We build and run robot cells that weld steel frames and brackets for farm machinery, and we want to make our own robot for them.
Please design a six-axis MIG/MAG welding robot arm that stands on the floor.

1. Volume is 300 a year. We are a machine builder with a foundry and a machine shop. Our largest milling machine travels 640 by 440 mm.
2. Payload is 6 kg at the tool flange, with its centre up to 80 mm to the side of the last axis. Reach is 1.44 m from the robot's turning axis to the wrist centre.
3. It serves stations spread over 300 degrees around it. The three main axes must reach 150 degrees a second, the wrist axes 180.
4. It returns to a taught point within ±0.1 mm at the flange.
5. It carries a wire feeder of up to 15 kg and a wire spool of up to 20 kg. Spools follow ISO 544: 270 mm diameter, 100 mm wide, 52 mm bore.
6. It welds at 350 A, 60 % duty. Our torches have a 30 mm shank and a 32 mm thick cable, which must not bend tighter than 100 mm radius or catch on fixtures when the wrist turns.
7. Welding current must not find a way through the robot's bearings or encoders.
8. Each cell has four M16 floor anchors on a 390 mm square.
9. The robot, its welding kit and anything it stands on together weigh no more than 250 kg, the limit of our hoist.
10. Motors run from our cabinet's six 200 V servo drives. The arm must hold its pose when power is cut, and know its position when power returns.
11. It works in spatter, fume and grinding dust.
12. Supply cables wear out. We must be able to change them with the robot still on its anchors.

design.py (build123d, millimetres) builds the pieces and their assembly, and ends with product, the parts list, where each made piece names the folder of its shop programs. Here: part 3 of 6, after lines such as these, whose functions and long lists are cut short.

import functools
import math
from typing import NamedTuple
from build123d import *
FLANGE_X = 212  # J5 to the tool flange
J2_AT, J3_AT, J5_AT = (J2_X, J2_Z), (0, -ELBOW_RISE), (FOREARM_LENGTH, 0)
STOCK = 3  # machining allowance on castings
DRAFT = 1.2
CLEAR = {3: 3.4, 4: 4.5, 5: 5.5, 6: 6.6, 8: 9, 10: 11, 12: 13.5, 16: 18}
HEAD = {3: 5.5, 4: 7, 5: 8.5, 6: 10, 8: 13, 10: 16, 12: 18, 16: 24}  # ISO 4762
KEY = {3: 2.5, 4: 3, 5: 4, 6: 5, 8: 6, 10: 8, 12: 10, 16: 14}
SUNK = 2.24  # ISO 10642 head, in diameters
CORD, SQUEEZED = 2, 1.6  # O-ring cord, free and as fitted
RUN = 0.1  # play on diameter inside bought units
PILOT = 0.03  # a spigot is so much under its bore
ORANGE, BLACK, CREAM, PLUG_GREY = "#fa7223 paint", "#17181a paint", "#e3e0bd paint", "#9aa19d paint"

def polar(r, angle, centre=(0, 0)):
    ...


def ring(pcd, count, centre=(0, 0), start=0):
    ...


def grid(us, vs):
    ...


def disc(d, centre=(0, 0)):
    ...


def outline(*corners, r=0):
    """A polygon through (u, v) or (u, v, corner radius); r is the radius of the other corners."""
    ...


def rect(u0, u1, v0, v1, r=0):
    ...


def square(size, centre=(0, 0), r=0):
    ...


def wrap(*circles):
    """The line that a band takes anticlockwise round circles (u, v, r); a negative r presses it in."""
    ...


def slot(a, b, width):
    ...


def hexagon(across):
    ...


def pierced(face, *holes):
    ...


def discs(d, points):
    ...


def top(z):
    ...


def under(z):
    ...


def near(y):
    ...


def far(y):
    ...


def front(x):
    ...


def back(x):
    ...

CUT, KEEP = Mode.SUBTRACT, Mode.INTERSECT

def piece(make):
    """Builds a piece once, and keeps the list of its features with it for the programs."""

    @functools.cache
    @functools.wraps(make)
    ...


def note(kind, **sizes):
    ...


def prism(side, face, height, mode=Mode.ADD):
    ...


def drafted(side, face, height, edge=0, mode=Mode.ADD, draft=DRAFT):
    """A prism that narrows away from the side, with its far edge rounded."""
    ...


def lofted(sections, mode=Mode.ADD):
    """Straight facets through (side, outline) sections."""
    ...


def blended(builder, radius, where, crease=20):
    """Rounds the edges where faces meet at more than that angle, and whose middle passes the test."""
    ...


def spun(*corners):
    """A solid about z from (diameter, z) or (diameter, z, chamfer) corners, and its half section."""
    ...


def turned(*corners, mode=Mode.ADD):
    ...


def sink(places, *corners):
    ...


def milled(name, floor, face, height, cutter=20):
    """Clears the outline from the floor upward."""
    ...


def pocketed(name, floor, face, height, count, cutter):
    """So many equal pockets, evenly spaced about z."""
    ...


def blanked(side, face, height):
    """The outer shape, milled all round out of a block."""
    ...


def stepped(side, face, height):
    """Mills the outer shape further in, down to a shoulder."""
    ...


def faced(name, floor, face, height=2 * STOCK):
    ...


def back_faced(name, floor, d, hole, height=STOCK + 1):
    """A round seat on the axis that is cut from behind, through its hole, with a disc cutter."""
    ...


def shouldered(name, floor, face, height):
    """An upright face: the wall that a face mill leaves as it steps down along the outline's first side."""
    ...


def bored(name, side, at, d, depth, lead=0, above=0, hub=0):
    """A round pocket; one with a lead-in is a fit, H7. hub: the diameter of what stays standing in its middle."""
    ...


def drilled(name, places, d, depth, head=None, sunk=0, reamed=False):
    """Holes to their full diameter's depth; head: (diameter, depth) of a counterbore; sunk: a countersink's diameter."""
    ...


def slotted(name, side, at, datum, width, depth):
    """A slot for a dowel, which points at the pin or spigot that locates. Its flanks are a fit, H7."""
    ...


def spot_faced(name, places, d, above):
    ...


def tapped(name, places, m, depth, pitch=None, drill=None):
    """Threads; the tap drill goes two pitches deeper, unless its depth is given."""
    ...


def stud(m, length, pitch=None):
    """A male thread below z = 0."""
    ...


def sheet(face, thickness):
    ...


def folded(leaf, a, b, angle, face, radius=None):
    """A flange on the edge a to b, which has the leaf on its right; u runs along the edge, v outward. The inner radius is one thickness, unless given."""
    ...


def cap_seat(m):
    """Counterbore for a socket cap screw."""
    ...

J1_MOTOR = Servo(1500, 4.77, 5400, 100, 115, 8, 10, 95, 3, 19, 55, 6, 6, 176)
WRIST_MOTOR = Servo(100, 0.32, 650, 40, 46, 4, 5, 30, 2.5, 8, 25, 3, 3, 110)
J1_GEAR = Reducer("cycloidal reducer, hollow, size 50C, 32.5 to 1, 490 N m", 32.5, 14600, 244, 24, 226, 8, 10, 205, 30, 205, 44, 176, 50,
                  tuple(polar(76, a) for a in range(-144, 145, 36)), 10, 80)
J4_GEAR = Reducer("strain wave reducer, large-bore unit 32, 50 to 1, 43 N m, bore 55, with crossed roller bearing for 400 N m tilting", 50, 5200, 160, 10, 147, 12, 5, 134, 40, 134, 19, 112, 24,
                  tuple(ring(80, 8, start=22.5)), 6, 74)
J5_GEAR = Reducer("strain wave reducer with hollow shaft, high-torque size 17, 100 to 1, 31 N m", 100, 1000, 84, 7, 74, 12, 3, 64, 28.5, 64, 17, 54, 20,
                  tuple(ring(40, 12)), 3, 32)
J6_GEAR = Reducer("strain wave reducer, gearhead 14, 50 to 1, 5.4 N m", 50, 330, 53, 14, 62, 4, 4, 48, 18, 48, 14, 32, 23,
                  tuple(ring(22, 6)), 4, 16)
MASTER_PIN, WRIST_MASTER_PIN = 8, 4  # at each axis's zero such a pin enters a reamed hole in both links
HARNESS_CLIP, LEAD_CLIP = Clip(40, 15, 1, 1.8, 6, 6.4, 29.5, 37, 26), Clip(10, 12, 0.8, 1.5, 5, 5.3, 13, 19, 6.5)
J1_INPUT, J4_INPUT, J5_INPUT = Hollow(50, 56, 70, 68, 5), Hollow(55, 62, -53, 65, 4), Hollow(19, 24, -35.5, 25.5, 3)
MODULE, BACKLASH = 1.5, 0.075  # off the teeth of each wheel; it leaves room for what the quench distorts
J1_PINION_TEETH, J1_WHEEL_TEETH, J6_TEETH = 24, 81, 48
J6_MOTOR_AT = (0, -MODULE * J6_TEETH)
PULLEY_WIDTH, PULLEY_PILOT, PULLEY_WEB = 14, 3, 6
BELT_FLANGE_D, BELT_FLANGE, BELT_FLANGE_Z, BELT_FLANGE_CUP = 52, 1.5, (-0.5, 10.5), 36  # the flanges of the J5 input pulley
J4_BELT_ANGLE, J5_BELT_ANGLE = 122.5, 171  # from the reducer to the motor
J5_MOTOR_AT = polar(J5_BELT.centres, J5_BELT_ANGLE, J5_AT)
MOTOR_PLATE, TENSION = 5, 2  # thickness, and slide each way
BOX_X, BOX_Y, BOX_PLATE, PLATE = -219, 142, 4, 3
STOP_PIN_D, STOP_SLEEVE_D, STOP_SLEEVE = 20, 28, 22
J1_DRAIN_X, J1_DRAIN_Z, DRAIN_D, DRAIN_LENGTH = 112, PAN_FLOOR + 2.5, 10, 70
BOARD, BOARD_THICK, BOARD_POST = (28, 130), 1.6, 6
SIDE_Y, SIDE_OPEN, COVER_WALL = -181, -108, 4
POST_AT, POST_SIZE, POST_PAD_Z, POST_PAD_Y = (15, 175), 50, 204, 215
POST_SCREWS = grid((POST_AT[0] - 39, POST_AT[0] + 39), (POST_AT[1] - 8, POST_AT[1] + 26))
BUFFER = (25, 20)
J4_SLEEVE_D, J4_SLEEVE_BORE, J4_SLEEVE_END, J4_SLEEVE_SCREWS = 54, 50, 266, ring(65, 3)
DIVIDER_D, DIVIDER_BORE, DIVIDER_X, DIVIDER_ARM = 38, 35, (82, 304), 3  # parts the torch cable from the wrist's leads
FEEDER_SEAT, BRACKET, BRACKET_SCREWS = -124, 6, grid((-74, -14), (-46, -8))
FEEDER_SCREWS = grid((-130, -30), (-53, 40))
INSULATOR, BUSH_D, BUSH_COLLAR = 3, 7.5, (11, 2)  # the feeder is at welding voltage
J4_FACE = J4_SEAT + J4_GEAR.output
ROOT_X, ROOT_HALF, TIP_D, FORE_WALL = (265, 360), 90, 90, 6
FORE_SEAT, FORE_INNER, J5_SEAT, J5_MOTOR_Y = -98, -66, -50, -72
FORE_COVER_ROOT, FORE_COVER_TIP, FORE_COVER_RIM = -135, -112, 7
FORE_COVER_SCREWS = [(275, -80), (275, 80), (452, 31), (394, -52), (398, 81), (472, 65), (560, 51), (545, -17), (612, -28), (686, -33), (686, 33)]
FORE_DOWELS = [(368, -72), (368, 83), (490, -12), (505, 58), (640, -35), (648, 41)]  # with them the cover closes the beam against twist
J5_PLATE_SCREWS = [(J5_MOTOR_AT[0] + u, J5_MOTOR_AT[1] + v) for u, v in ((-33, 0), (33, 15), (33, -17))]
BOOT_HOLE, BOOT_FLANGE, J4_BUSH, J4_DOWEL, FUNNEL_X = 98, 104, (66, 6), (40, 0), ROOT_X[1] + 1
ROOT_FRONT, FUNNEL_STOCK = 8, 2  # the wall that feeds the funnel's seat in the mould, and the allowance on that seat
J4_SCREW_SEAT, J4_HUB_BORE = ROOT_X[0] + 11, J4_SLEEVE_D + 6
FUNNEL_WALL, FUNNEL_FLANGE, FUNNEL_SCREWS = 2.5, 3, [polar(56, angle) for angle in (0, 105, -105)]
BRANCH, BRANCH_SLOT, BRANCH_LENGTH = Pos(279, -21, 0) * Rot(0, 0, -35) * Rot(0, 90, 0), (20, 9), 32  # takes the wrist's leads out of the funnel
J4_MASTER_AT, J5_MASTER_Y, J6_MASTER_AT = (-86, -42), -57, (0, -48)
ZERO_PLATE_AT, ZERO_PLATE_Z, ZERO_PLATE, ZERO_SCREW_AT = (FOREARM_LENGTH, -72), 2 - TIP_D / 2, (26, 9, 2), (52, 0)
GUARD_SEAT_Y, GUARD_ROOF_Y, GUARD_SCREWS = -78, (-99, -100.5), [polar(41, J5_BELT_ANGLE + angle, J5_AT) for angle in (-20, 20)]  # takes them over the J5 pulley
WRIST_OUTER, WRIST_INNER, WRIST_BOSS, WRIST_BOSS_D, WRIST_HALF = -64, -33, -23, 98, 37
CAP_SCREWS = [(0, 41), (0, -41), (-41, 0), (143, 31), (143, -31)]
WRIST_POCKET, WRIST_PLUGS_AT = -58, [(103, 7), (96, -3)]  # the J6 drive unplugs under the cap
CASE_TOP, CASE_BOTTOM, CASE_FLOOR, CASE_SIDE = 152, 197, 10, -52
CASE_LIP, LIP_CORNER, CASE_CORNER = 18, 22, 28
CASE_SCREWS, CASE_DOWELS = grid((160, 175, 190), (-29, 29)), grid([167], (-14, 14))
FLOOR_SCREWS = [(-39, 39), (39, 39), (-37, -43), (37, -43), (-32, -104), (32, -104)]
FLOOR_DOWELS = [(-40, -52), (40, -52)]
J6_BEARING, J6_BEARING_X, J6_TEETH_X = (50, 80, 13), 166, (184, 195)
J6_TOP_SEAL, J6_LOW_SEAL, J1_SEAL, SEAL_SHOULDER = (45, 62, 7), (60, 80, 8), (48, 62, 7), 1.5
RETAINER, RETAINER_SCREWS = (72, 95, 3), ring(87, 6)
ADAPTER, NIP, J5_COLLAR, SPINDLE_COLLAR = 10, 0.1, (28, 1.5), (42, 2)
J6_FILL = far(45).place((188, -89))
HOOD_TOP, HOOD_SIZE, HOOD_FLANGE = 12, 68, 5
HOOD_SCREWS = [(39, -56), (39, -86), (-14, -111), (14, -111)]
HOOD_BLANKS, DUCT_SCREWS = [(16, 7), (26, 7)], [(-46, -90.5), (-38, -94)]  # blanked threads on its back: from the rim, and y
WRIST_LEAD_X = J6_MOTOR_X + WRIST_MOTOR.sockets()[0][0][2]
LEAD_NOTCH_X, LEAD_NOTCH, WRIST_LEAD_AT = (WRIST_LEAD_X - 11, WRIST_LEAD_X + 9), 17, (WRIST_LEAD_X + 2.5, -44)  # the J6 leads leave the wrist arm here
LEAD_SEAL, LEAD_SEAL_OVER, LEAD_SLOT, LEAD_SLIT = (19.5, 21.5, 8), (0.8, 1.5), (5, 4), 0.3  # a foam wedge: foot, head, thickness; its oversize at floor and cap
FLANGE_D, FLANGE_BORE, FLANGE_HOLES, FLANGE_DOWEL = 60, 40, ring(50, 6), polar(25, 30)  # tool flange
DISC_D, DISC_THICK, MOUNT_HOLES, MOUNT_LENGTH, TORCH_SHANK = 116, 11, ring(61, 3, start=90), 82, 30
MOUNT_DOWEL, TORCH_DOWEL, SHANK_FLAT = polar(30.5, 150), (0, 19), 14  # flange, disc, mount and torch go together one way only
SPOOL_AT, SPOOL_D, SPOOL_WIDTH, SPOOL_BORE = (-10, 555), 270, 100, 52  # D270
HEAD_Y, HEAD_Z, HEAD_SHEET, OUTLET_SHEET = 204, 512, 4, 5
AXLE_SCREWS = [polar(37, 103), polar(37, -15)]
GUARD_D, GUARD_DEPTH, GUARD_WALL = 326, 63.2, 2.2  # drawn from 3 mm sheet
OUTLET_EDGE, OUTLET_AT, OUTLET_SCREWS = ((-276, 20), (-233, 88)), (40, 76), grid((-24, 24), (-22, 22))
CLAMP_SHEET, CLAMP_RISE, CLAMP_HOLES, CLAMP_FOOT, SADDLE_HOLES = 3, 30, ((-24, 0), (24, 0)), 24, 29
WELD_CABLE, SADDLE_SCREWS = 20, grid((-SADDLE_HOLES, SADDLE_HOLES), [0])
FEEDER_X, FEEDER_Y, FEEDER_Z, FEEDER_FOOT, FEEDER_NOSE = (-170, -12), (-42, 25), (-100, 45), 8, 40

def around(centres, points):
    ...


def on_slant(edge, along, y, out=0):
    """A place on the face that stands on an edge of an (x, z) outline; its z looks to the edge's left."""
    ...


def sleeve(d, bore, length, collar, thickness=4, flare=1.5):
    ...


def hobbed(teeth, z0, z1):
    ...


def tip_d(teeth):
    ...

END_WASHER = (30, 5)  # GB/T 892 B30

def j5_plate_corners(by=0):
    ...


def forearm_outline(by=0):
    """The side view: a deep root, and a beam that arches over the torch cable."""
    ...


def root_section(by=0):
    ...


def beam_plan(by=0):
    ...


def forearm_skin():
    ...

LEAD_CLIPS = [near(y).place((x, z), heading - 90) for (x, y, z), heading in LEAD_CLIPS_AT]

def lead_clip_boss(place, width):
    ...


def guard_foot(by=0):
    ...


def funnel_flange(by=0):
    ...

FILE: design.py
@functools.cache
def forearm_room():
    with BuildPart() as room:
        prism(far(FORE_SEAT - 12), forearm_outline(FORE_WALL), 60)
        prism(top(-100), beam_plan(FORE_WALL), 200, KEEP)
        prism(far(FORE_INNER - 14), disc(TIP_D + 4, J5_AT), 20, CUT)  # seat of the J5 reducer
        prism(front(ROOT_X[0] + FORE_WALL + 1), root_section(FORE_WALL + 1), ROOT_X[1] - ROOT_FRONT - ROOT_X[0] - FORE_WALL - 1)
        prism(front(ROOT_X[0]), disc(98), J4_SCREW_SEAT + STOCK - ROOT_X[0], CUT)  # seat of the J4 screws
        for at in FORE_COVER_SCREWS + FORE_DOWELS:
            prism(far(FORE_SEAT - STOCK), disc(11, at), 44, CUT)
        prism(far(J5_MOTOR_Y - STOCK), rect(ROOT_X[0], J5_PLATE_SCREWS[0][0] + 8, J5_MOTOR_AT[1] - 8, J5_MOTOR_AT[1] + 8, 4), 18, CUT)
        prism(far(J5_MOTOR_Y - STOCK), slot(*J5_PLATE_SCREWS[1:], 16), 18, CUT)
        for place in LEAD_CLIPS:
            prism(far(place.position.Y), lead_clip_boss(place, 14), 7, CUT)
        prism(far(FORE_INNER - 20), disc(J5_GEAR.spigot - 2 * STOCK, J5_AT), 48)
        prism(front(J4_FACE - 16), disc(J4_HUB_BORE - 2 * STOCK), 46)
        prism(front(ROOT_X[1] - 12), disc(BOOT_HOLE), 22)
    return room.part


J4_MASTER = back(ROOT_X[0] + 1).place(J4_MASTER_AT)


@piece
def make_forearm():
    side, seat, hub, plate = near(FORE_SEAT), far(J5_SEAT), back(J4_FACE - 4), near(J5_MOTOR_Y)
    with BuildPart() as forearm:
        add(forearm_skin())
        add(forearm_room(), mode=CUT)
        faced("cover face", side, rect(200, 780, -160, 160), 14)
        milled("motor plate seat", plate, wrap(*j5_plate_corners(TENSION + 1)), STOCK + 1, cutter=12)
        tapped("motor plate screws", plate.places(J5_PLATE_SCREWS), 4, 10)
        tapped("cover screws", side.places(FORE_COVER_SCREWS), 4, 10)
        drilled("cover dowels", side.places(FORE_DOWELS), 5, 10, reamed=True)
        tapped("clip screws", LEAD_CLIP.screws(LEAD_CLIPS), LEAD_CLIP.screw, 11)
        milled("guard seat", near(GUARD_SEAT_Y), guard_foot(2.5), STOCK, cutter=12)
        tapped("guard screws", near(GUARD_SEAT_Y).places(GUARD_SCREWS), 4, 9)
        milled("J5 seat", seat, disc(TIP_D + 30, J5_AT), STOCK + 1)
        bored("J5 reducer bore", seat, J5_AT, J5_GEAR.spigot, J5_SEAT - FORE_INNER + 15, lead=0.5)
        tapped("J5 reducer screws", seat.places(J5_GEAR.holes(J5_AT)), J5_GEAR.screw, 9)
        milled("zero plate seat", far(ZERO_PLATE_AT[1] - 6), rect(J5_AT[0] - 30, J5_AT[0] + 30, ZERO_PLATE_Z - 24, ZERO_PLATE_Z, 10.5), 13)
        tapped("zero plate screw", under(ZERO_PLATE_Z).places([ZERO_PLATE_AT]), 3, 6)
        shouldered("funnel seat", far(-BOOT_FLANGE / 2 - 1.5), rect(FUNNEL_X, FUNNEL_X + STOCK + 1, -70, 70), BOOT_FLANGE + 12)
        drilled("J5 mastering hole", top(J5_GEAR.flange_d / 2 + 1).places([(J5_AT[0], J5_MASTER_Y)]), WRIST_MASTER_PIN, 12, reamed=True)
        faced("hub", hub, disc(260), STOCK + 1)
        bored("J4 pilot", hub, (0, 0), J4_GEAR.output_d, 4, lead=0.5)
        bored("bush seat", back(J4_FACE), (0, 0), *J4_BUSH, lead=0.3)
        bored("sleeve way", back(J4_FACE + J4_BUSH[1]), (0, 0), J4_HUB_BORE, J4_SCREW_SEAT + STOCK + 1 - J4_FACE - J4_BUSH[1])
        back_faced("seat of the J4 screws", front(J4_SCREW_SEAT), 101, J4_HUB_BORE)
        slotted("J4 dowel slot", back(J4_FACE), J4_DOWEL, (0, 0), 6, 9)
        drilled("J4 screws", back(J4_FACE).places(J4_GEAR.outputs()), CLEAR[J4_GEAR.output_screw], J4_SCREW_SEAT - J4_FACE + 1)
        spot_faced("cap seat", [J4_MASTER], MASTER_PIN + 5, 1.5)
        drilled("J4 mastering hole", [J4_MASTER], MASTER_PIN, FORE_WALL + 1, reamed=True)
        tapped("funnel screws", front(FUNNEL_X).places(FUNNEL_SCREWS), 4, ROOT_FRONT + 3)
    return forearm.part


@piece
def make_cable_funnel():
    """Walls the torch cable's way off from the J5 motor and belt, from the J4 sleeve to the root's front wall. Its throat carries the divider; the leads leave before it."""
    mouth, wall, (span, width), throat = front(FUNNEL_X), 2 * FUNNEL_WALL, BRANCH_SLOT, DIVIDER_X[1] - FUNNEL_X
    way = [(J4_SLEEVE_BORE + 1, J4_SLEEVE_END + 1.5 - FUNNEL_X), (J4_SLEEVE_BORE + 1, throat - 15), (DIVIDER_D + 0.6, throat - 7), (DIVIDER_D + 0.6, throat + 1), (58, -32), (BOOT_HOLE - 4 - wall, -7)]
    with BuildPart() as funnel:
        add(spun((0, way[0][1]), *((d + wall, x) for d, x in way), (BOOT_HOLE - 4, 0), (0, 0))[0].moved(mouth.place()))
        prism(mouth, funnel_flange(), FUNNEL_FLANGE)
        add(Solid.extrude(slot((-span / 2, 0), (span / 2, 0), width + wall), (0, 0, BRANCH_LENGTH)).moved(BRANCH))
        sink([mouth.place()], (0, way[0][1]), *way, (way[-1][0], 1), (way[-1][0] + 4, FUNNEL_FLANGE), (0, FUNNEL_FLANGE))
        add(Solid.extrude(slot((-span / 2, 0), (span / 2, 0), width), (0, 0, BRANCH_LENGTH + 2)).moved(BRANCH * Pos(0, 0, -2)), mode=CUT)
        drilled("screw holes", mouth.up(FUNNEL_FLANGE).places(FUNNEL_SCREWS), CLEAR[4], FUNNEL_FLANGE)
    return funnel.part


@piece
def make_pulley_guard():
    """A ramp between the belt's runs and a roof over the J5 input pulley: the J6 leads lie on it, and go through it into the J5 liner."""
    (inner, outer), foot = GUARD_ROOF_Y, GUARD_SEAT_Y - 3
    edge, width = BELT_FLANGE_D / 2 + 2.5, 18
    ramp = outline((edge + 5, GUARD_SEAT_Y), (edge + 17, GUARD_SEAT_Y), (edge + 17, outer + 8, 4), (edge + 2, outer, 20), (10, outer), (10, inner), (edge, inner), (edge + 5, inner + 5))
    with BuildPart() as guard:
        prism(near(GUARD_SEAT_Y), guard_foot(), GUARD_SEAT_Y - foot)
        add(Solid.extrude(top(-width / 2).lay(ramp), (0, 0, width)).moved(Pos(J5_AT[0], 0, J5_AT[1]) * Rot(0, -J5_BELT_ANGLE, 0)))
        prism(near(inner), disc(BELT_FLANGE_D - 2, J5_AT), inner - outer)
        drilled("lead hole", near(outer).places([J5_AT]), 15, inner - outer, sunk=17)
        drilled("screw holes", near(foot).places(GUARD_SCREWS), CLEAR[4], GUARD_SEAT_Y - foot)
    return guard.part


@piece
def make_zero_plate():
    length, width, t = ZERO_PLATE
    with BuildPart() as plate:
        sheet(pierced(rect(-length / 2, length / 2, -width / 2, width / 2, 1.5), disc(CLEAR[3])), t)
    return plate.part


def fore_cover_roof(by, mode):
    """The cover's crown: rows of x, the crown's y, and the z below which it is bevelled."""
    rows = [(250, FORE_COVER_ROOT, -38), (400, FORE_COVER_ROOT, -24), (560, FORE_COVER_TIP - 6, -60), (730, FORE_COVER_TIP + 1, -80)]
    lofted([(front(x), outline((-80, -110), (y + by + 0.12 * (crease + 110), -110), (y + by, crease), (y + by, 110), (-80, 110))) for x, y, crease in rows], mode)


@functools.cache
def forearm_cover_skin():
    with BuildPart() as skin:
        drafted(near(FORE_SEAT + STOCK), forearm_outline(), 45, draft=2)
        fore_cover_roof(0, KEEP)
        blended(skin, 4, lambda p: p.Y < FORE_SEAT, crease=1.5)
        drafted(near(FORE_COVER_TIP + 2), outline((410, -90), (416, -40), (446, -17), (474, -6), (526, -11), (546, -36), (546, -90), r=7), 30, mode=CUT, draft=-8)  # step under the beam
    return skin.part


@functools.cache
def forearm_cover_room():
    with BuildPart() as room:
        drafted(near(FORE_SEAT + 8), wrap((294, -60, 10), (340, -60, 10), (476, -60, -62), (*J5_AT, 27), (384, 50, 22), (294, 60, 10)), 50, draft=2)
        fore_cover_roof(COVER_WALL, KEEP)
        drafted(near(FORE_SEAT + 9), disc(13, FORE_COVER_SCREWS[2]), 50, mode=CUT, draft=-2)
    return room.part


@piece
def make_forearm_cover():
    with BuildPart() as cover:
        add(forearm_cover_skin())
        add(forearm_cover_room(), mode=CUT)
        faced("rim", far(FORE_SEAT), rect(200, 780, -160, 160))
        drilled("screw holes", far(FORE_SEAT).places(FORE_COVER_SCREWS), CLEAR[4], FORE_COVER_RIM + 2)
        drilled("dowel holes", far(FORE_SEAT).places(FORE_DOWELS), 5, 6.5, reamed=True)
        spot_faced("screw seats", near(FORE_SEAT - FORE_COVER_RIM).places(FORE_COVER_SCREWS), 9, 32)
    return cover.part


# ================================================================ wrist
J5_FACE = J5_SEAT + J5_GEAR.output


def wrist_outline():
    return wrap((0, 0, WRIST_BOSS_D / 2), (62, -WRIST_HALF - 40, -40), (CASE_BOTTOM - 4, 6 - WRIST_HALF, 6), (CASE_BOTTOM - 4, WRIST_HALF - 6, 6), (62, WRIST_HALF + 40, -40))


@functools.cache
def wrist_arm_skin():
    parting = far(WRIST_OUTER - STOCK)
    with BuildPart() as skin:
        drafted(parting, wrist_outline(), WRIST_INNER - parting.level)
        drafted(far(CASE_SIDE + STOCK), rect(CASE_TOP - 3, 230, -60, 60), 30, mode=CUT, draft=-DRAFT)
        drafted(far(WRIST_INNER - 5), disc(WRIST_BOSS_D - 1.5), WRIST_BOSS + STOCK - WRIST_INNER + 5)
    return skin.part


@functools.cache
def wrist_arm_room():
    with BuildPart() as room:
        drafted(far(WRIST_OUTER - 6), disc(J5_GEAR.flange_d - 2), J5_FACE - 2 - STOCK - WRIST_OUTER + 6, draft=2)
        drafted(near(WRIST_INNER + 2), rect(56, 136, -27, 27, 8), WRIST_INNER + 2 - WRIST_POCKET, edge=3, draft=2)
        drafted(near(WRIST_INNER + 2), rect(*LEAD_NOTCH_X, -45, -20), LEAD_NOTCH + 2, draft=3)
    return room.part


@piece
def make_wrist_arm():
    outer, boss = near(WRIST_OUTER), far(WRIST_BOSS)
    with BuildPart() as arm:
        add(wrist_arm_skin())
        add(wrist_arm_room(), mode=CUT)
        faced("boss", boss, disc(WRIST_BOSS_D + 110))
        milled("seat of the gear case", far(CASE_SIDE), rect(CASE_TOP - 1, 235, -70, 70, 11), 22)
        drilled("J5 screws", boss.places(J5_GEAR.outputs()), CLEAR[J5_GEAR.output_screw], WRIST_BOSS - J5_FACE + 6, head=cap_seat(J5_GEAR.output_screw))
        drilled("lead hole", boss.places([(0, 0)]), 20, WRIST_BOSS - J5_FACE + 6)
        drilled("dowel hole", far(CASE_SIDE).places(CASE_DOWELS[:1]), 4, 7, reamed=True)
        slotted("dowel slot", far(CASE_SIDE), CASE_DOWELS[1], CASE_DOWELS[0], 4, 7)
        tapped("cap screws", boss.places(CAP_SCREWS[:3]) + far(WRIST_INNER).places(CAP_SCREWS[3:]), 3, 6.5)
        faced("outer face", outer, rect(-110, 260, -110, 110))
        bored("room for the reducer", outer, (0, 0), J5_GEAR.flange_d + 4, J5_FACE - 2 - WRIST_OUTER)
        bored("J5 pilot", near(J5_FACE - 2), (0, 0), J5_GEAR.output_d, 2, lead=0.4)
        bored("seat of the liner's collar", near(J5_FACE), (0, 0), J5_COLLAR[0] + 0.1, J5_COLLAR[1] + 0.05)
        drilled("case screws", outer.places(CASE_SCREWS), CLEAR[5], CASE_SIDE - WRIST_OUTER + 1, head=cap_seat(5))
        spot_faced("seat of the zero mark", outer.up(-3).places([ZERO_SCREW_AT]), 10, 3)
        tapped("zero mark", outer.up(-3).places([ZERO_SCREW_AT]), 5, 8)
        drilled("J5 mastering hole", top(WRIST_BOSS_D / 2).places([(0, J5_MASTER_Y)]), WRIST_MASTER_PIN, 6, reamed=True)
    return arm.part


@piece
def make_j5_liner():
    """Keeps the J6 leads off the fast shaft of J5; its collar lies between reducer and wrist arm."""
    with BuildPart() as liner:
        sleeve(J5_INPUT.bore - 2, 12, J5_GEAR.output - J5_INPUT.end + PULLEY_WIDTH - PULLEY_PILOT + 0.5, *J5_COLLAR, flare=1)
    return liner.part


CAP_TOP, CAP_LUG = -12, 3

@piece
def make_wrist_cap():
    """Covers the J5 screws and leads the J6 cable into the wrist arm."""

    def body(by, mode):
        prism(far(WRIST_BOSS - bool(by)), disc(WRIST_BOSS_D - 2 - 2 * by), CAP_TOP - by - WRIST_BOSS + bool(by), mode)
        prism(top(by - 14), outline((30, WRIST_INNER - bool(by)), (104 - 4 * by, WRIST_INNER - bool(by)),
                                    (64 - by, CAP_TOP - by, 20), (30, CAP_TOP - by)), 28 - 2 * by, mode)

    with BuildPart() as cap:
        prism(far(WRIST_INNER), rect(52, CASE_TOP - 3, 1 - WRIST_HALF, WRIST_HALF - 1, 5), CAP_LUG)
        body(0, Mode.ADD)
        body(2.5, CUT)
        prism(near(WRIST_BOSS), disc(WRIST_BOSS_D - 0.5), WRIST_BOSS - WRIST_INNER, CUT)  # the channel's walls follow the boss, within reach of the liquid gasket
        for at in CAP_SCREWS[:3]:
            prism(far(WRIST_BOSS), disc(12, at), CAP_TOP - WRIST_BOSS - 1)
        drilled("screw holes", far(CAP_TOP).places(CAP_SCREWS[:3]), CLEAR[3], CAP_TOP - WRIST_BOSS, head=(6.5, CAP_TOP - WRIST_BOSS - CAP_LUG))
        drilled("screw holes", far(WRIST_INNER + CAP_LUG).places(CAP_SCREWS[3:]), CLEAR[3], CAP_LUG)
    return cap.part


@piece
def make_lead_seal():
    """Shuts the wrist arm's notch, and so the room of the J6 plugs, against fume and spatter. The leads go in by a slit, which the notch squeezes shut; the cap presses on it."""
    (foot, head, t), (span, width), (x, y) = LEAD_SEAL, LEAD_SLOT, WRIST_LEAD_AT
    low, high = WRIST_INNER - LEAD_NOTCH - LEAD_SEAL_OVER[0], WRIST_INNER + LEAD_SEAL_OVER[1]
    block = outline((-foot / 2, low), (foot / 2, low), (head / 2, high), (-head / 2, high), r=1).moved(Pos(sum(LEAD_NOTCH_X) / 2, 0))
    with BuildPart() as seal:
        sheet((block - slot((x - span / 2, y), (x + span / 2, y), width) - rect(x - LEAD_SLIT / 2, x + LEAD_SLIT / 2, y, 0)).face(), t)
    return seal.part


def case_outline(corner=CASE_CORNER):
    side, rear = -CASE_SIDE, J6_MOTOR_AT[1] - 45
    return outline((side, side, 22), (-side, side, 14), (-side, -38, 3), (-45, -50, 14), (-45, rear, corner), (45, rear, corner), (45, -50, 14), (side, -38, 14))


@piece
def make_gear_case():
    bottom, lid, side = front(CASE_BOTTOM), back(CASE_TOP), near(CASE_SIDE)
    ceiling = front(J6_BEARING_X + J6_BEARING[2] - NIP)  # the retainer bears on the outer ring
    with BuildPart() as case:
        blanked(bottom, case_outline(LIP_CORNER), CASE_BOTTOM - CASE_TOP)
        stepped(bottom, case_outline(), CASE_BOTTOM - CASE_TOP - CASE_LIP)
        bored("spindle room", bottom, (0, 0), RETAINER[1] + 1, CASE_BOTTOM - ceiling.level)
        bored("pinion room", bottom, J6_MOTOR_AT, tip_d(J6_TEETH) + 3, CASE_BOTTOM - ceiling.level)
        bored("bearing seat", ceiling, (0, 0), J6_BEARING[1], J6_BEARING[2] - NIP, lead=0.5)
        bored("room for the circlip", front(J6_BEARING_X), (0, 0), RETAINER[0], 5)
        bored("seal seat", front(J6_BEARING_X - 5), (0, 0), J6_TOP_SEAL[1], J6_BEARING_X - 5 - CASE_TOP - SEAL_SHOULDER, lead=0.5)
        bored("spindle hole", front(CASE_TOP + SEAL_SHOULDER), (0, 0), J6_TOP_SEAL[0] + 7, SEAL_SHOULDER + 7)
        bored("gearhead bore", ceiling, J6_MOTOR_AT, J6_GEAR.spigot, ceiling.level - CASE_TOP + 7, lead=0.5)
        tapped("retainer screws", ceiling.places(RETAINER_SCREWS), 3, 7)
        tapped("floor screws", bottom.places(FLOOR_SCREWS), 4, 10)
        drilled("floor dowels", bottom.places(FLOOR_DOWELS), 4, 7, reamed=True)
        tapped("gearhead screws", lid.places(J6_GEAR.holes(J6_MOTOR_AT)), J6_GEAR.screw, 13)
        tapped("hood screws", lid.places(HOOD_SCREWS), 3, 7)
        tapped("grease port", [J6_FILL], 6, 13)
        tapped("wrist arm screws", side.places(CASE_SCREWS), 5, 9)
        drilled("wrist arm dowels", side.places(CASE_DOWELS), 4, 5, reamed=True)
    return case.part


@piece
def make_case_floor():
    inside = back(CASE_BOTTOM)
    with BuildPart() as floor:
        blanked(inside, case_outline(), CASE_FLOOR)
        bored("seal seat", inside, (0, 0), J6_LOW_SEAL[1], J6_LOW_SEAL[2] + 0.3, lead=0.5)
        bored("spindle hole", inside.up(-J6_LOW_SEAL[2] - 0.3), (0, 0), FLANGE_D + 2, 9)
        drilled("dowel hole", inside.places(FLOOR_DOWELS[:1]), 4, 6, reamed=True)
        slotted("dowel slot", inside, FLOOR_DOWELS[1], FLOOR_DOWELS[0], 4, 6)
        drilled("screw holes", front(CASE_BOTTOM + CASE_FLOOR).places(FLOOR_SCREWS), CLEAR[4], CASE_FLOOR + 1, head=cap_seat(4))
        drilled("J6 mastering hole", front(CASE_BOTTOM + CASE_FLOOR).places([J6_MASTER_AT]), WRIST_MASTER_PIN, 5, reamed=True)
    return floor.part


@piece
def make_motor_adapter():
    """One bore takes the motor's pilot from above and the gearhead's register from below."""
    face = top(ADAPTER)
    with BuildPart() as adapter:
        blanked(face, square(J6_GEAR.flange_d, r=5), ADAPTER)
        bored("motor pilot", face, (0, 0), WRIST_MOTOR.pilot, ADAPTER + 1, lead=0.5)
        drilled("gearhead screws", face.places(J6_GEAR.holes()), CLEAR[J6_GEAR.screw], ADAPTER + 1, head=(7.5, 4.5))
        tapped("motor screws", face.places(WRIST_MOTOR.holes()), WRIST_MOTOR.screw, ADAPTER + 1.5)
    return adapter.part


@piece
def make_retainer():
    with BuildPart() as part:
        sheet(pierced(disc(RETAINER[1]), disc(RETAINER[0])), RETAINER[2])
        drilled("screw holes", top(RETAINER[2]).places(RETAINER_SCREWS), CLEAR[3], RETAINER[2] + 1, sunk=3 * SUNK)
    return part.part


CIRCLIP = (47, 2.15)  # groove for DIN 471 50 x 2
SPINDLE_SEAT = J6_BEARING[0] + 0.02  # m5


@piece
def make_spindle():
    """J6: z is the wrist's x. Its nose is tapered to DIN 3760, for the top seal."""
    tip, (z0, z1), seat = tip_d(J6_TEETH), J6_TEETH_X, SPINDLE_SEAT
    shoulder, nose = J6_BEARING_X + J6_BEARING[2], CASE_TOP - 1
    with BuildPart() as spindle:
        turned((FLANGE_BORE, nose, 0.3), (J6_TOP_SEAL[0] - 3.5, nose), (J6_TOP_SEAL[0], nose + 4), (J6_TOP_SEAL[0], nose + 10), (seat, nose + 10, 0.5), (seat, shoulder), (57, shoulder), (57, z0),
               (tip, z0, 0.5), (tip, z1, 0.5), (FLANGE_D, z1), (FLANGE_D, FLANGE_X, 1), (SPINDLE_COLLAR[0], FLANGE_X, 0.3), (SPINDLE_COLLAR[0], FLANGE_X - SPINDLE_COLLAR[1]), (FLANGE_BORE, FLANGE_X - SPINDLE_COLLAR[1], 0.3))
        prism(top(J6_BEARING_X - CIRCLIP[1]), pierced(disc(seat + 2), disc(CIRCLIP[0])), CIRCLIP[1], CUT)
        note("groove", d=CIRCLIP[0], outer=seat, z0=J6_BEARING_X - CIRCLIP[1], z1=J6_BEARING_X)
        tapped("tool screws", top(FLANGE_X).places(FLANGE_HOLES), 4, 9)
        drilled("tool dowel", top(FLANGE_X).places([FLANGE_DOWEL]), 4, 6, reamed=True)
        hobbed(J6_TEETH, z0, z1)
    return spindle.part


@piece
def make_spindle_liner():
    """Lines the bore for the torch cable; the insulating disc keeps its collar in."""
    collar, thickness = SPINDLE_COLLAR
    with BuildPart() as liner:
        sleeve(FLANGE_BORE - 0.2, 35, FLANGE_X - thickness - CASE_TOP + 3, collar - 0.2, thickness - 0.05, flare=0.5)
    return liner.part


# The J6 pinion is split. Its loose half floats under a cap, and six springs turn it against the spindle's other flanks with 6 N m, so that the mesh has no play and still gives where it runs out.
J6_OUTPUT_X, J6_PINION_WEB = CASE_TOP + J6_GEAR.output, 8
J6_SPLIT, HALF_PILOT, HALF_PLAY, HALF_WEB, HALF_FLOAT = sum(J6_TEETH_X) / 2, 40, 0.04, 4, 0.2
PINION_CAP_D, PINION_CAP_BRIM, PINION_CAP = 30, 35, 6
J6_SPREAD = math.degrees(BACKLASH / (MODULE * J6_TEETH / 2))  # of each half
SPRINGS, SPRING_R, SPRING_D, SPRING_WIRE, SPRING_COILS, SPRING_FREE, SPRING_FITTED = 6, 25.5, 5, 0.9, 8, 15.3, 12
WINDING_PIN_AT = polar(27, 180 / SPRINGS)  # a 3 mm pin holds the halves wound up by one tooth until they are in mesh


def spring_pockets(side, way, turn=0):
    """Half of each spring lies in either gear, and bears on one end of its pocket."""
    half, seat = SPRING_D / 2 + 1.2, -way * SPRING_FITTED / 2
    pocket = rect(SPRING_R - half, SPRING_R + half, *sorted((seat, seat + way * (SPRING_FREE + 0.7))), 1.1)
    pocketed("spring pockets", side.up(-SPRING_D / 2 - 0.1), pocket.rotate(Axis.Z, turn), SPRING_D / 2 + 0.1, SPRINGS, cutter=2)


@piece
def make_j6_pinion():
    tip, z0, face = tip_d(J6_TEETH), J6_TEETH_X[0], J6_OUTPUT_X
    with BuildPart() as pinion:
        turned((9, face), (J6_GEAR.output_d, face), (J6_GEAR.output_d, face - 3, 0.5), (46, face - 3, 0.5), (46, z0), (tip, z0, 0.5), (tip, J6_SPLIT, 0.3), (HALF_PILOT, J6_SPLIT, 0.5),
               (HALF_PILOT, face + J6_PINION_WEB), (9, face + J6_PINION_WEB))
        spring_pockets(top(J6_SPLIT), 1)
        drilled("screw holes", top(face + J6_PINION_WEB).places(J6_GEAR.outputs()), CLEAR[J6_GEAR.output_screw], J6_PINION_WEB + 1)
        drilled("winding hole", top(J6_SPLIT).places([WINDING_PIN_AT]), 3, J6_SPLIT - z0 + 1)
        hobbed(J6_TEETH, z0, J6_SPLIT)
    return pinion.part


@piece
def make_j6_pinion_half():
    tip, z1, seat, pilot = tip_d(J6_TEETH), J6_TEETH_X[1], J6_OUTPUT_X + J6_PINION_WEB, HALF_PILOT - HALF_PLAY
    bore, low, high = PINION_CAP_D + 0.5, seat + HALF_FLOAT, seat + HALF_WEB
    with BuildPart() as half:
        turned((bore, low), (pilot, low, 0.5), (pilot, J6_SPLIT), (tip, J6_SPLIT, 0.3), (tip, z1, 0.5), (PINION_CAP_BRIM + 1, z1, 0.5), (PINION_CAP_BRIM + 1, high), (bore, high))
        spring_pockets(under(J6_SPLIT), -1, -2 * J6_SPREAD)
        drilled("winding hole", under(J6_SPLIT).places([WINDING_PIN_AT]), 3, z1 - J6_SPLIT + 1)
        hobbed(J6_TEETH, J6_SPLIT, z1)
    return half.part


@piece
def make_pinion_cap():
    """The pinion's screws clamp it to the web, whose face is z = 0; its brim keeps the loose half in."""
    brim = HALF_WEB + HALF_FLOAT / 2
    with BuildPart() as cap:
        turned((9, 0), (PINION_CAP_D, 0, 0.5), (PINION_CAP_D, brim), (PINION_CAP_BRIM, brim), (PINION_CAP_BRIM, PINION_CAP, 0.3), (9, PINION_CAP))
        drilled("screw holes", top(PINION_CAP).places(J6_GEAR.outputs()), CLEAR[J6_GEAR.output_screw], PINION_CAP + 1)
    return cap.part


@piece
def make_pinion_spring():
    """12 N/mm, 40 N as fitted."""
    with BuildPart() as spring:
        ring_body(SPRING_D - 2 * SPRING_WIRE, SPRING_D, 0, SPRING_FITTED)
    return spring.part


DUCT_X = (WRIST_LEAD_X - 7, CASE_TOP - 10)
HOOD_BACK = ((CASE_TOP + STOCK, J6_MOTOR_AT[1] - HOOD_SIZE / 2), (HOOD_TOP + 4, J6_MOTOR_AT[1] - 31))
HOOD_BLANK_PLACES = [on_slant(HOOD_BACK, along, y) for along, y in HOOD_BLANKS]


@functools.cache
def hood_skin():
    y, z = J6_MOTOR_AT
    rim = back(CASE_TOP + STOCK)
    with BuildPart() as skin:
        lofted([(rim, square(HOOD_SIZE, J6_MOTOR_AT, 10)), (back(HOOD_TOP + 4), rect(-31, 31, z - 31, z + 25, 10)), (back(HOOD_TOP), rect(-27.5, 27.5, z - 27.5, z + 21.5, 7))])
        drafted(rim, outline((-36, z - 44), (44, z - 44, 16), (44, z + 30), (-36, z + 30), r=6), STOCK + HOOD_FLANGE, draft=3)
        drafted(back(DUCT_X[1]), outline((-52, -WRIST_HALF - 1, 2), (-52, z - 24, 10), (-22, z - 36), (-22, -WRIST_HALF - 4), (-36, -WRIST_HALF - 1, 2), r=4), DUCT_X[1] - DUCT_X[0], edge=1.5)  # cable duct
    return skin.part


@functools.cache
def hood_room():
    y, z = J6_MOTOR_AT
    with BuildPart() as room:
        lofted([(back(CASE_TOP + 12), square(HOOD_SIZE - 7, J6_MOTOR_AT, 7)), (back(HOOD_TOP + 4), rect(-27, 27, z - 27, z + 21, 6))])
        prism(front(DUCT_X[0] + 4), outline((-48, -28), (-48, z - 14), (-20, z - 14), (-20, z + 20), (-37, z + 20), (-37, -28), r=3), DUCT_X[1] - DUCT_X[0] - 8.5)
        prism(front(DUCT_X[0] - 2), rect(-48, -37, z - 14, -28, 3), 7)  # under the duct's lid
    return room.part


@piece
def make_motor_hood():
    with BuildPart() as hood:
        add(hood_skin())
        add(hood_room(), mode=CUT)
        faced("rim", front(CASE_TOP), square(210, J6_MOTOR_AT))
        drilled("screw holes", front(CASE_TOP).places(HOOD_SCREWS), CLEAR[3], HOOD_FLANGE + 1)
        tapped("lid screws", back(DUCT_X[0]).places(DUCT_SCREWS), 3, 7)
        tapped("spare threads", HOOD_BLANK_PLACES, 3, 5)
    return hood.part


@piece
def make_duct_lid():
    """Over the J6 motor's plugs."""
    z = J6_MOTOR_AT[1]
    with BuildPart() as lid:
        sheet(pierced(outline((-52, -WRIST_HALF - 1), (-52, z - 24, 10), (-33.5, z - 31.5), (-33.5, -WRIST_HALF - 1), r=2), *discs(CLEAR[3], DUCT_SCREWS)), PLATE)
    return lid.part


# ================================================================ welding kit
@piece
def make_insulating_disc():
    """On the tool flange, whose face is z = 0."""
    with BuildPart() as part:
        turned((36, 0), (FLANGE_D + 0.1, 0), (FLANGE_D + 0.1, -3, 0.5), (DISC_D, -3, 1), (DISC_D, DISC_THICK - 4, 1), (84, DISC_THICK - 4), (84, DISC_THICK, 1), (36, DISC_THICK, 0.5))
        drilled("flange screws", top(DISC_THICK).places(FLANGE_HOLES), CLEAR[4], DISC_THICK + 1, head=(8, 6))
        drilled("flange dowel", top(DISC_THICK).places([FLANGE_DOWEL]), 4, DISC_THICK + 1, reamed=True)
        drilled("mount dowel", top(DISC_THICK).places([MOUNT_DOWEL]), 4, 5, reamed=True)
        drilled("J6 mastering hole", top(DISC_THICK - 4).places([J6_MASTER_AT]), WRIST_MASTER_PIN, DISC_THICK, reamed=True)
        tapped("mount screws", top(DISC_THICK).places(MOUNT_HOLES), 4, 10)
    return part.part


MOUNT_HEAD, MOUNT_CLAMP = 24, near(-24).places(grid([0], (36, 52)))


@piece
def make_torch_mount():
    with BuildPart() as mount:
        turned((35.9, -3, 0.5), (35.9, 0), (72, 0, 0.5), (72, MOUNT_HEAD, 3), (48, MOUNT_HEAD), (48, MOUNT_LENGTH, 1), (TORCH_SHANK, MOUNT_LENGTH, 0.5), (TORCH_SHANK, -3, 0.8))
        spot_faced("screw seats", top(MOUNT_HEAD - 7).places(MOUNT_HOLES), 8, 7)
        drilled("screw holes", under(0).places(MOUNT_HOLES), CLEAR[4], MOUNT_HEAD - 6)
        tapped("set screws", MOUNT_CLAMP, 6, 11)
        drilled("disc dowel", under(0).places([MOUNT_DOWEL]), 4, 6, reamed=True)
        drilled("torch dowel", top(MOUNT_LENGTH).places([TORCH_DOWEL]), 4, 6, reamed=True)
    return mount.part


@piece
def make_feeder_bracket():
    with BuildPart() as bracket:
        floor = sheet(outline((-148, -61, 8), (-20, -61), (-20, -63), (84, -63), (84, -30, 8), (16, 54, 12), (-148, 54, 8)), BRACKET)
        folded(floor, (84, -63), (-20, -63), 90, outline((0, 0), (104, 0), (104, 18, 6), (12, 43, 8), (0, 43, 4)), radius=9)
        drilled("mount screws", top(BRACKET).places(BRACKET_SCREWS), CLEAR[6], BRACKET + 1, sunk=6 * SUNK)
        tapped("feeder screws", top(BRACKET).places(FEEDER_SCREWS), 5, BRACKET + 2)
    return bracket.part


@piece
def make_feeder_insulator():
    with BuildPart() as plate:
        sheet(pierced(rect(FEEDER_X[0] + 24, FEEDER_X[1] - 4, -62, 51, 6), *discs(BUSH_D + 0.5, FEEDER_SCREWS)), INSULATOR)
    return plate.part


@piece
def make_clamp_bracket():
    """A Z: its foot is screwed to the link, and its top carries the saddle."""
    t, half = CLAMP_SHEET, 36
    edge = 9
    with BuildPart() as bracket:
        foot = sheet(pierced(outline((-half, -8, 3), (half, -8, 3), (half, edge), (-half, edge)), *discs(CLEAR[5], CLAMP_HOLES)), t)
        web = folded(foot, (-half, edge), (half, edge), 90, rect(0, 2 * half, 0, CLAMP_RISE - 4 * t))
        folded(web, (0, CLAMP_RISE - 4 * t), (2 * half, CLAMP_RISE - 4 * t), -90, outline((0, 0), (2 * half, 0), (2 * half, 14, 3), (0, 14, 3)))
        drilled("saddle screws", top(CLAMP_RISE).places(grid((-SADDLE_HOLES, SADDLE_HOLES), [CLAMP_FOOT])), CLEAR[5], t + 1)
    return bracket.part


POST_FOOT = 8


@piece
def make_post_foot():
    x, y = POST_AT
    with BuildPart() as foot:
        sheet(pierced(rect(x - 51, x + 51, y - 38, y + 38, 6), *discs(CLEAR[8], POST_SCREWS), disc(12, POST_AT)), POST_FOOT)
    return foot.part


POST_LENGTH, POST_WALL = HEAD_Z - HEAD_SHEET - POST_PAD_Z - POST_FOOT, 3


@piece
def make_post():
    with BuildPart() as post:
        prism(top(0), pierced(square(POST_SIZE, r=2 * POST_WALL), square(POST_SIZE - 2 * POST_WALL, r=POST_WALL)), POST_LENGTH)
    return post.part


@piece
def make_head_floor():
    with BuildPart() as floor:
        sheet(rect(-80, 47, 143, HEAD_Y, 3), HEAD_SHEET)
    return floor.part


def axle_holes():
    return [disc(CLEAR[10]), *discs(CLEAR[6], AXLE_SCREWS)]


@piece
def make_spool_head():
    """Drawn about the spool's axis; its cheeks are folded toward the post."""
    low, high, left, right = HEAD_Z - SPOOL_AT[1], 51, -58, 48
    tall = high - low
    with BuildPart() as head:
        plate = sheet(pierced(rect(left, right, low, high), *axle_holes()), HEAD_SHEET)
        folded(plate, (left, low), (left, high), 90, outline((0, 0), (0, 48), (32, 48, 6), (tall, 18, 4), (tall, 0)))
        folded(plate, (right, high), (right, low), 90, outline((0, 0), (0, 18, 4), (tall - 32, 48, 6), (tall, 48), (tall, 0)))
    return head.part


OUTLET_WIDTH = math.dist(*OUTLET_EDGE)


@piece
def make_outlet_arm():
    a, b = OUTLET_EDGE
    with BuildPart() as arm:
        bar = sheet(pierced(outline(a, (-66, -28, 30), (48, -28, 4), (48, 49, 4), (-55, 49, 30), b), *axle_holes()), OUTLET_SHEET)
        end = pierced(outline((0, 0), (OUTLET_WIDTH, 0), (OUTLET_WIDTH, 110, 4), (0, 110, 4)), disc(16, OUTLET_AT), *discs(CLEAR[5], around([OUTLET_AT], OUTLET_SCREWS)))
        note("outlet", place=folded(bar, a, b, -90, end).place * Pos(*OUTLET_AT, OUTLET_SHEET))
    return arm.part


WIRE_HOLE = back(-GUARD_D / 2).place((0, GUARD_DEPTH - 20))


def guard_shape(by):
    """One half of the clear guard, or with by the form inside it; its floor is z = 0."""
    with BuildPart() as shape:
        drafted(under(GUARD_DEPTH + 10), disc(GUARD_D + 1 - 2 * by), GUARD_DEPTH + 10 - by, edge=18 - by, draft=4)
    return shape.part


@piece
def make_spool_guard():
    with BuildPart() as guard:
        add(guard_shape(0))
        add(guard_shape(GUARD_WALL), mode=CUT)
        prism(top(GUARD_DEPTH - 0.5), disc(2 * GUARD_D), 20, CUT)  # the halves' rims stay 1 mm apart
        drilled("wire hole", [WIRE_HOLE], 20, 12)
        drilled("axle hole", under(0).places([(0, 0)]), CLEAR[10], GUARD_WALL + 1)
        drilled("screw holes", under(0).places([(u, -v) for u, v in AXLE_SCREWS]), CLEAR[6], GUARD_WALL + 1)
    return guard.part


# ================================================================ bought: fasteners and seals
CAP, BUTTON, FLAT, HEX, GRUB = "ISO4762", "ISO7380", "ISO10642", "ISO4017", "ISO4026"
BUTTON_HEAD = {3: (5.7, 1.65), 4: (7.6, 2.2), 5: (9.5, 2.75), 6: (10.5, 3.3)}
HEX_HEAD = {6: (10, 4), 10: (16, 6.4)}
WASHERS = {6: (6.4, 12, 1.6), 8: (8.4, 16, 1.6), 10: (10.5, 20, 2), 12: (13, 24, 2.5)}


def sold(what, material=None, finish=None, grams=None, **more):
    """The data sheet of a bought piece."""
    note("sold", entry={key: value for key, value in dict(bought=what, material=material, finish=finish, grams=grams, **more).items() if value})


def socket_cut(height, across, depth):
    prism(under(height), hexagon(across), depth, CUT)


@piece
def make_screw(standard, m, length):
    shank = [(0, -length), (m, -length, 0.12 * m)]
    with BuildPart() as screw:
        if standard == CAP:
            turned(*shank, (m, 0), (HEAD[m], 0), (HEAD[m], m, 0.09 * m), (0, m))
            socket_cut(m, KEY[m], 0.55 * m)
        elif standard == BUTTON:
            d, height = BUTTON_HEAD[m]
            turned(*shank, (m, 0), (d, 0), (d, 0.15 * height), (0.9 * d, 0.4 * height), (0.7 * d, 0.75 * height), (0.45 * d, height), (0, height))
            socket_cut(height, 0.6 * m, 0.6 * height)
        elif standard == FLAT:
            turned(*shank, (m, (m - SUNK * m) / 2), (SUNK * m, 0), (0, 0))
            socket_cut(0, 0.62 * m, 0.45 * m)
        else:
            turned(*shank, (m, 0), (0, 0))
            if standard == HEX:
                prism(top(0), hexagon(HEX_HEAD[m][0]), HEX_HEAD[m][1])
            else:
                socket_cut(0, m / 2, m / 2)
    sold(f"{standard} M{m}x{length}")
    return screw.part


def ring_body(bore, d, z0, z1):
    turned((bore, z0), (d, z0), (d, z1), (bore, z1))


@piece
def make_washer(m):
    with BuildPart() as washer:
        ring_body(*WASHERS[m][:2], 0, WASHERS[m][2])
    sold(f"ISO7089 M{m}")
    return washer.part


@piece
def make_end_washer():
    with BuildPart() as washer:
        ring_body(CLEAR[J1_MOTOR.end_screw], END_WASHER[0], 0, END_WASHER[1])
    sold("shaft end washer GB/T 892 B30 for M6, 30 x 5, steel", "steel", "blackened steel", 26)
    return washer.part


@piece
def make_nut():
    with BuildPart() as nut:
        prism(top(0), pierced(hexagon(8), disc(5)), 4.7)
        turned((5, 4.7), (7.5, 4.7), (7.5, 6.2, 0.55), (5, 6.2))
    sold("ISO7040 M5")
    return nut.part


@piece
def make_tooth_washer():
    with BuildPart() as washer:
        ring_body(5.3, 10, 0, TOOTH_WASHER)
    sold("serrated lock washer DIN 6798 A, M5, 5.3 x 10 x 0.6", "spring steel", "zinc steel", 0.3)
    return washer.part


@piece
def make_sealing_ring():
    with BuildPart() as washer:
        ring_body(6.2, 9.9, 0, 1)
    sold("flat sealing ring DIN 7603 6 x 10 x 1, copper, for M6", "copper", "copper", 0.4)
    return washer.part


@piece
def make_dowel(d=4, length=10):
    with BuildPart() as pin:
        turned((0, 0), (d, 0, 0.1 * d), (d, length, 0.1 * d), (0, length))
    sold(f"ISO2338 {d}x{length}")
    return pin.part


@piece
def make_spring_dowel(d, length):
    """Drawn as its holes close it. It grips in both, and gives where they are a little out of line."""
    wall = 0.1 * d
    with BuildPart() as pin:
        turned((d - 2 * wall, 0), (d, 0, wall / 2), (d, length, wall / 2), (d - 2 * wall, length))
        prism(top(0), rect(0, d, -wall / 2, wall / 2), length, CUT)
    sold(f"slotted spring pin ISO 13337 {d} x {length}, light duty", "spring steel", "blackened spring steel", 0.8)
    return pin.part


@piece
def make_stop_sleeve():
    with BuildPart() as tube:
        ring_body(STOP_PIN_D - 0.2, STOP_SLEEVE_D, 0, STOP_SLEEVE)
    sold(f"polyurethane buffer tube {STOP_SLEEVE_D} x {STOP_SLEEVE}, tight on {STOP_PIN_D} mm, 95 Shore A", "polyurethane", "#f4dc3c plastic", 8)
    return tube.part


@piece
def make_blind_plug(d):
    with BuildPart() as plug:
        turned((0, 1.5), (d + 4, 1.5, 0.8), (d + 4, 0), (d + 0.2, 0), (d + 0.2, -6, 0.5), (d - 3, -6), (d - 3, 0), (0, 0))
    sold(f"push-in sealing cap for a {d} mm bore, LDPE", "LDPE", "black plastic", round(plug.part.volume * 0.00092, 1))
    return plug.part


@piece
def make_drain_pipe():
    with BuildPart() as pipe:
        prism(top(0), disc(DRAIN_D), DRAIN_LENGTH)
        prism(under(DRAIN_LENGTH), hexagon(12), 7)
        stud(6, 8)
        tapped("thread", [Pos(0, 0, DRAIN_LENGTH)], 6, 11)
        prism(under(DRAIN_LENGTH), disc(3.5), DRAIN_LENGTH + 8, CUT)
    sold(f"lubrication extension piece M6 male to M6 female, {DRAIN_LENGTH} long, steel", "steel", "zinc steel", 34)
    return pipe.part


@piece
def make_insulating_bush():
    (collar, height), length = BUSH_COLLAR, FEEDER_FOOT + INSULATOR - 1
    with BuildPart() as bush:
        turned((5.2, -length), (BUSH_D, -length, 0.3), (BUSH_D, 0), (collar, 0), (collar, height), (5.2, height))
    sold(f"insulating shoulder bush for M5, {BUSH_D} x {length}, glass-filled nylon", "PA6-GF30", "black plastic", 0.5)
    return bush.part


@piece
def make_clinch_standoff():
    with BuildPart() as standoff:
        ring_body(3, 4.2, 0, BOARD_POST)
    sold(f"STANDOFF M3x{BOARD_POST}")
    return standoff.part


@piece
def make_o_ring(outside):
    with BuildPart() as o_ring:
        Torus((outside - CORD) / 2, CORD / 2)
    sold(f"ORING {outside - 2 * CORD}x{CORD}")
    return o_ring.part


def lip_seal(d, outside, width):
    """The air side is z = 0. In a gap under 7 mm, case and lip are thinner."""
    k = min(1, (outside - d) / 14)
    turned((d + 3.5 * k, 0), (outside, 0, 0.6), (outside, width, 0.6), (outside - 4 * k, width), (outside - 4.5 * k, 0.28 * width), (d + 5 * k, 0.28 * width), (d + 5.5 * k, 0.9 * width),
           (d + 3.5 * k, 0.95 * width), (d, 0.75 * width), (d, 0.7 * width), (d + 3.2 * k, 0.28 * width))


@piece
def make_shaft_seal(d, outside, width):
    with BuildPart() as seal:
        lip_seal(d, outside, width)
    sold(f"rotary shaft seal {d} x {outside} x {width}, type A, nbr", "rubber", "black rubber", round(0.05 * outside * width))
    return seal.part


@piece
def make_circlip():
    with BuildPart() as clip:
        prism(top(0), pierced(disc(CIRCLIP[0] + 8.2, (0, 1)), disc(CIRCLIP[0])), 2)
        prism(top(0), rect(-8.2, 8.2, -30, -24, 1), 2)
        prism(top(0), rect(-3.2, 3.2, -32, -20), 2, CUT)
        drilled("plier holes", top(2).places(grid((-5.7, 5.7), [-27])), 2.5, 2)
    sold("shaft circlip DIN 471 50 x 2, groove 47 x 2.15", "spring steel", "blackened spring steel", 9.8, flexible=True)
    return clip.part


@piece
def make_bearing_ring(outer):
    bore, d, width = J6_BEARING
    race, half = 64.3 + (RUN if outer else 0), width / 2
    with BuildPart() as bearing:
        turned((race, 0), (d if outer else bore, 0, 0.6), (d if outer else bore, width, 0.6), (race, width), (race, half + 3), (race + 6, half), (race, half - 3))
    sold("crossed roller bearing 50 x 80 x 13, split outer ring, 20.9 kN", "bearing steel", "ground steel", 157 if outer else 113)
    return bearing.part


@piece
def make_eye_bolt():
    with BuildPart() as bolt:
        turned((0, 0), (25, 0), (25, 3.6), (6, 8), (0, 8))
        stud(10, 17)
        with Locations(near(0).place((0, 22.5))):
            Torus(17.5, 5)
    sold("eye bolt DIN580 M10, 230 kg, steel C15E, zinc-plated", "forged steel C15E", "zinc steel", 93)
    return bolt.part


@piece
def make_screw_plug():
    with BuildPart() as plug:
        turned((0, 0), (14, 0), (14, 3, 0.4), (0, 3))
        stud(10, 8, pitch=1)
        socket_cut(3, 5, 5)
    sold("screw plug DIN908 M10x1, steel, hexagon socket 5", "steel", "blackened steel", 7)
    return plug.part


@piece
def make_buffer():
    with BuildPart() as buffer:
        turned((0, 0), (BUFFER[0], 0), (BUFFER[0], BUFFER[1], 2), (0, BUFFER[1]))
        stud(6, 10)
    sold("polyurethane stop buffer 25 x 20, stud M6 x 10", "polyurethane", "#f4dc3c plastic", 20)
    return buffer.part

@piece
def make_saddle():
    r, t = WELD_CABLE / 2, 2
    with BuildPart() as saddle:
        prism(top(0), slot((-SADDLE_HOLES, 0), (SADDLE_HOLES, 0), 14), t)
        prism(far(-7), outline((-r - t, 0), (r + t, 0), (r + t, 2 * r + t, r + t - 0.5), (-r - t, 2 * r + t, r + t - 0.5)), 14)
        prism(far(-8), outline((-r, -1), (r, -1), (r, 2 * r, r - 0.5), (-r, 2 * r, r - 0.5)), 16, CUT)
        drilled("screw holes", top(t).places(SADDLE_SCREWS), CLEAR[5], t)
    sold("two-hole saddle clip for 20 mm, zinc steel", "steel", "zinc steel", 22)
    return saddle.part


# ================================================================ bought: motors
def octagon(motor, scale=1.0):
    """The motor's body: a square with its corners cut back for the flange screws."""
    half = motor.size / 2 * scale
    cut = min((motor.pcd / 2 - HEAD[motor.screw] / 2 - 1) * math.sqrt(2) - half, 0.6 * half)
    return outline(*[(x * a, y * b) for x, y, swap in ((1, 1, 0), (-1, 1, 1), (-1, -1, 0), (1, -1, 1)) for a, b in ((half, cut), (cut, half))[:: -1 if swap else 1]], r=0.04 * motor.size)


def motor_sold(motor, share, material, finish):
    sold(f"AC servo motor {motor.watts} W, {motor.torque} N m, 200 V, flange {motor.size}, with shaft seal, thermal protector, 24 V brake and 17-bit absolute encoder", material, finish, round(share * motor.grams))


def motor_lengths(motor):
    """Where the winding's housing ends, and where the brake ends."""
    return round(0.6 * motor.length), motor.length - min(28, round(0.22 * motor.length))


@piece
def make_stator(motor):
    end = motor_lengths(motor)[0]
    with BuildPart() as stator:
        prism(under(0), pierced(square(motor.size, r=0.07 * motor.size), *discs(CLEAR[motor.screw], motor.holes())), motor.flange)
        turned((0, 0), (motor.pilot - PILOT, 0), (motor.pilot - PILOT, motor.pilot_height, 0.4), (0, motor.pilot_height))
        prism(under(-motor.flange), octagon(motor), end - motor.flange)
        if motor.size == 40:
            prism(under(-motor.flange), rect(-7, 7, 0, 22, 1), 9)
        if motor.size > 60:
            prism(far(motor.size / 2 - 1), rect(-16, 16, motor.power_at - 11, motor.power_at + 11, 3), 16)
            for x, y in grid((-motor.size / 2, motor.size / 2), (-0.17 * motor.size, 0, 0.17 * motor.size)):  # cooling flutes
                prism(under(-motor.flange - 8), square(4, (x, y)), end - motor.flange - 16, CUT)
        sink([Location()], (0, 9), (motor.shaft + 4 + RUN, 9), (motor.shaft + 4 + RUN, -motor.flange - 8), (0.5 * motor.size + 1, -motor.flange - 8), (0.5 * motor.size + 1, 8 - end),
             (motor.shaft + RUN, 8 - end), (motor.shaft + RUN, -end - 1), (0, -end - 1))
    motor_sold(motor, 0.6, "aluminium, iron and copper", BLACK)
    return stator.part


@piece
def make_rotor(motor):
    end, shoulder, drum = motor_lengths(motor)[0], motor.pilot_height + 0.5, 0.5 * motor.size
    with BuildPart() as rotor:
        turned((0, motor.shaft_length), (motor.shaft - 0.02, motor.shaft_length, 0.5), (motor.shaft - 0.02, shoulder), (motor.shaft + 4, shoulder), (motor.shaft + 4, -motor.flange - 8.1),
               (drum, -motor.flange - 8.1), (drum, 8.1 - end), (motor.shaft, 8.1 - end), (motor.shaft, 10 - motor.length), (0, 10 - motor.length))
        prism(top(0.45 * motor.shaft_length), rect(0.35 * motor.shaft, motor.shaft / 2 + 0.4 * motor.key, 0.02 - motor.key / 2, motor.key / 2 - 0.02), 0.45 * motor.shaft_length)  # key
        tapped("end thread", [Pos(0, 0, motor.shaft_length)], motor.end_screw, 2.5 * motor.end_screw + 1)
    motor_sold(motor, 0.2, "steel", "bright steel")
    return rotor.part


@piece
def make_brake(motor):
    start, end = motor_lengths(motor)
    with BuildPart() as brake:
        prism(under(-start), pierced(octagon(motor, 0.99), disc(motor.shaft + 1)), end - start)
    motor_sold(motor, 0.15, "steel", BLACK)
    return brake.part


@piece
def make_encoder(motor):
    start = motor_lengths(motor)[1]
    with BuildPart() as encoder:
        drafted(under(-start), octagon(motor, 0.84 if motor.size > 80 else 0.96), motor.length - start, edge=0.025 * motor.size)
        sink([Location()], (0, 1 - start), (motor.shaft + 1, 1 - start), (motor.shaft + 1, 9 - motor.length), (0, 9 - motor.length))
        if motor.size == 60:
            for (x, y, z), _ in motor.sockets():
                prism(top(z), disc(15, (x, y)), 11)
        if motor.size > 60:
            _, y, z = motor.sockets()[1][0]
            prism(far(y - 12), rect(-16, 16, z - 9, z + 9, 3), 20)
    motor_sold(motor, 0.05, "aluminium", BLACK if motor.size > 80 else "aluminium")
    return encoder.part


# ================================================================ bought: reducers
def gear_sold(unit, share, finish="grey steel"):
    sold(unit.name, "alloy steel", finish, round(share * unit.grams))


def case_shell(unit, *inside):
    turned((unit.spigot - PILOT, -unit.depth, 0.6), (unit.spigot - PILOT, 0), (unit.flange_d, 0, 0.5), (unit.flange_d, unit.flange, 0.5), (unit.nose_d, unit.flange), (unit.nose_d, unit.nose, 0.6), *inside)
    drilled("case screws", top(unit.flange).places(unit.holes()), CLEAR[unit.screw], unit.flange)


RACE = 8  # width of a main bearing


def cycloid_sizes(unit):
    """Bearing seat, journal, and where the lower and the upper bearing begin."""
    return unit.spigot - 12, unit.output_d - 8, 4 - unit.depth, unit.nose - 4 - RACE


def disc_room(unit):
    return 4 - unit.depth + RACE, unit.output - 2.4 * unit.output_screw - 1


def carrier_posts(unit):
    return (18, unit.outputs()) if unit is J1_GEAR else (round(0.15 * unit.output_d), ring(0.6 * unit.output_d, 6))


@piece
def make_cycloid_case(unit):
    seat, _, low, high = cycloid_sizes(unit)
    with BuildPart() as case:
        case_shell(unit, (seat, unit.nose), (seat, high), (seat - 6, high), (seat - 6, low + RACE), (seat, low + RACE), (seat, -unit.depth))
    gear_sold(unit, 0.37, "grey steel" if unit is J1_GEAR else ORANGE)
    return case.part
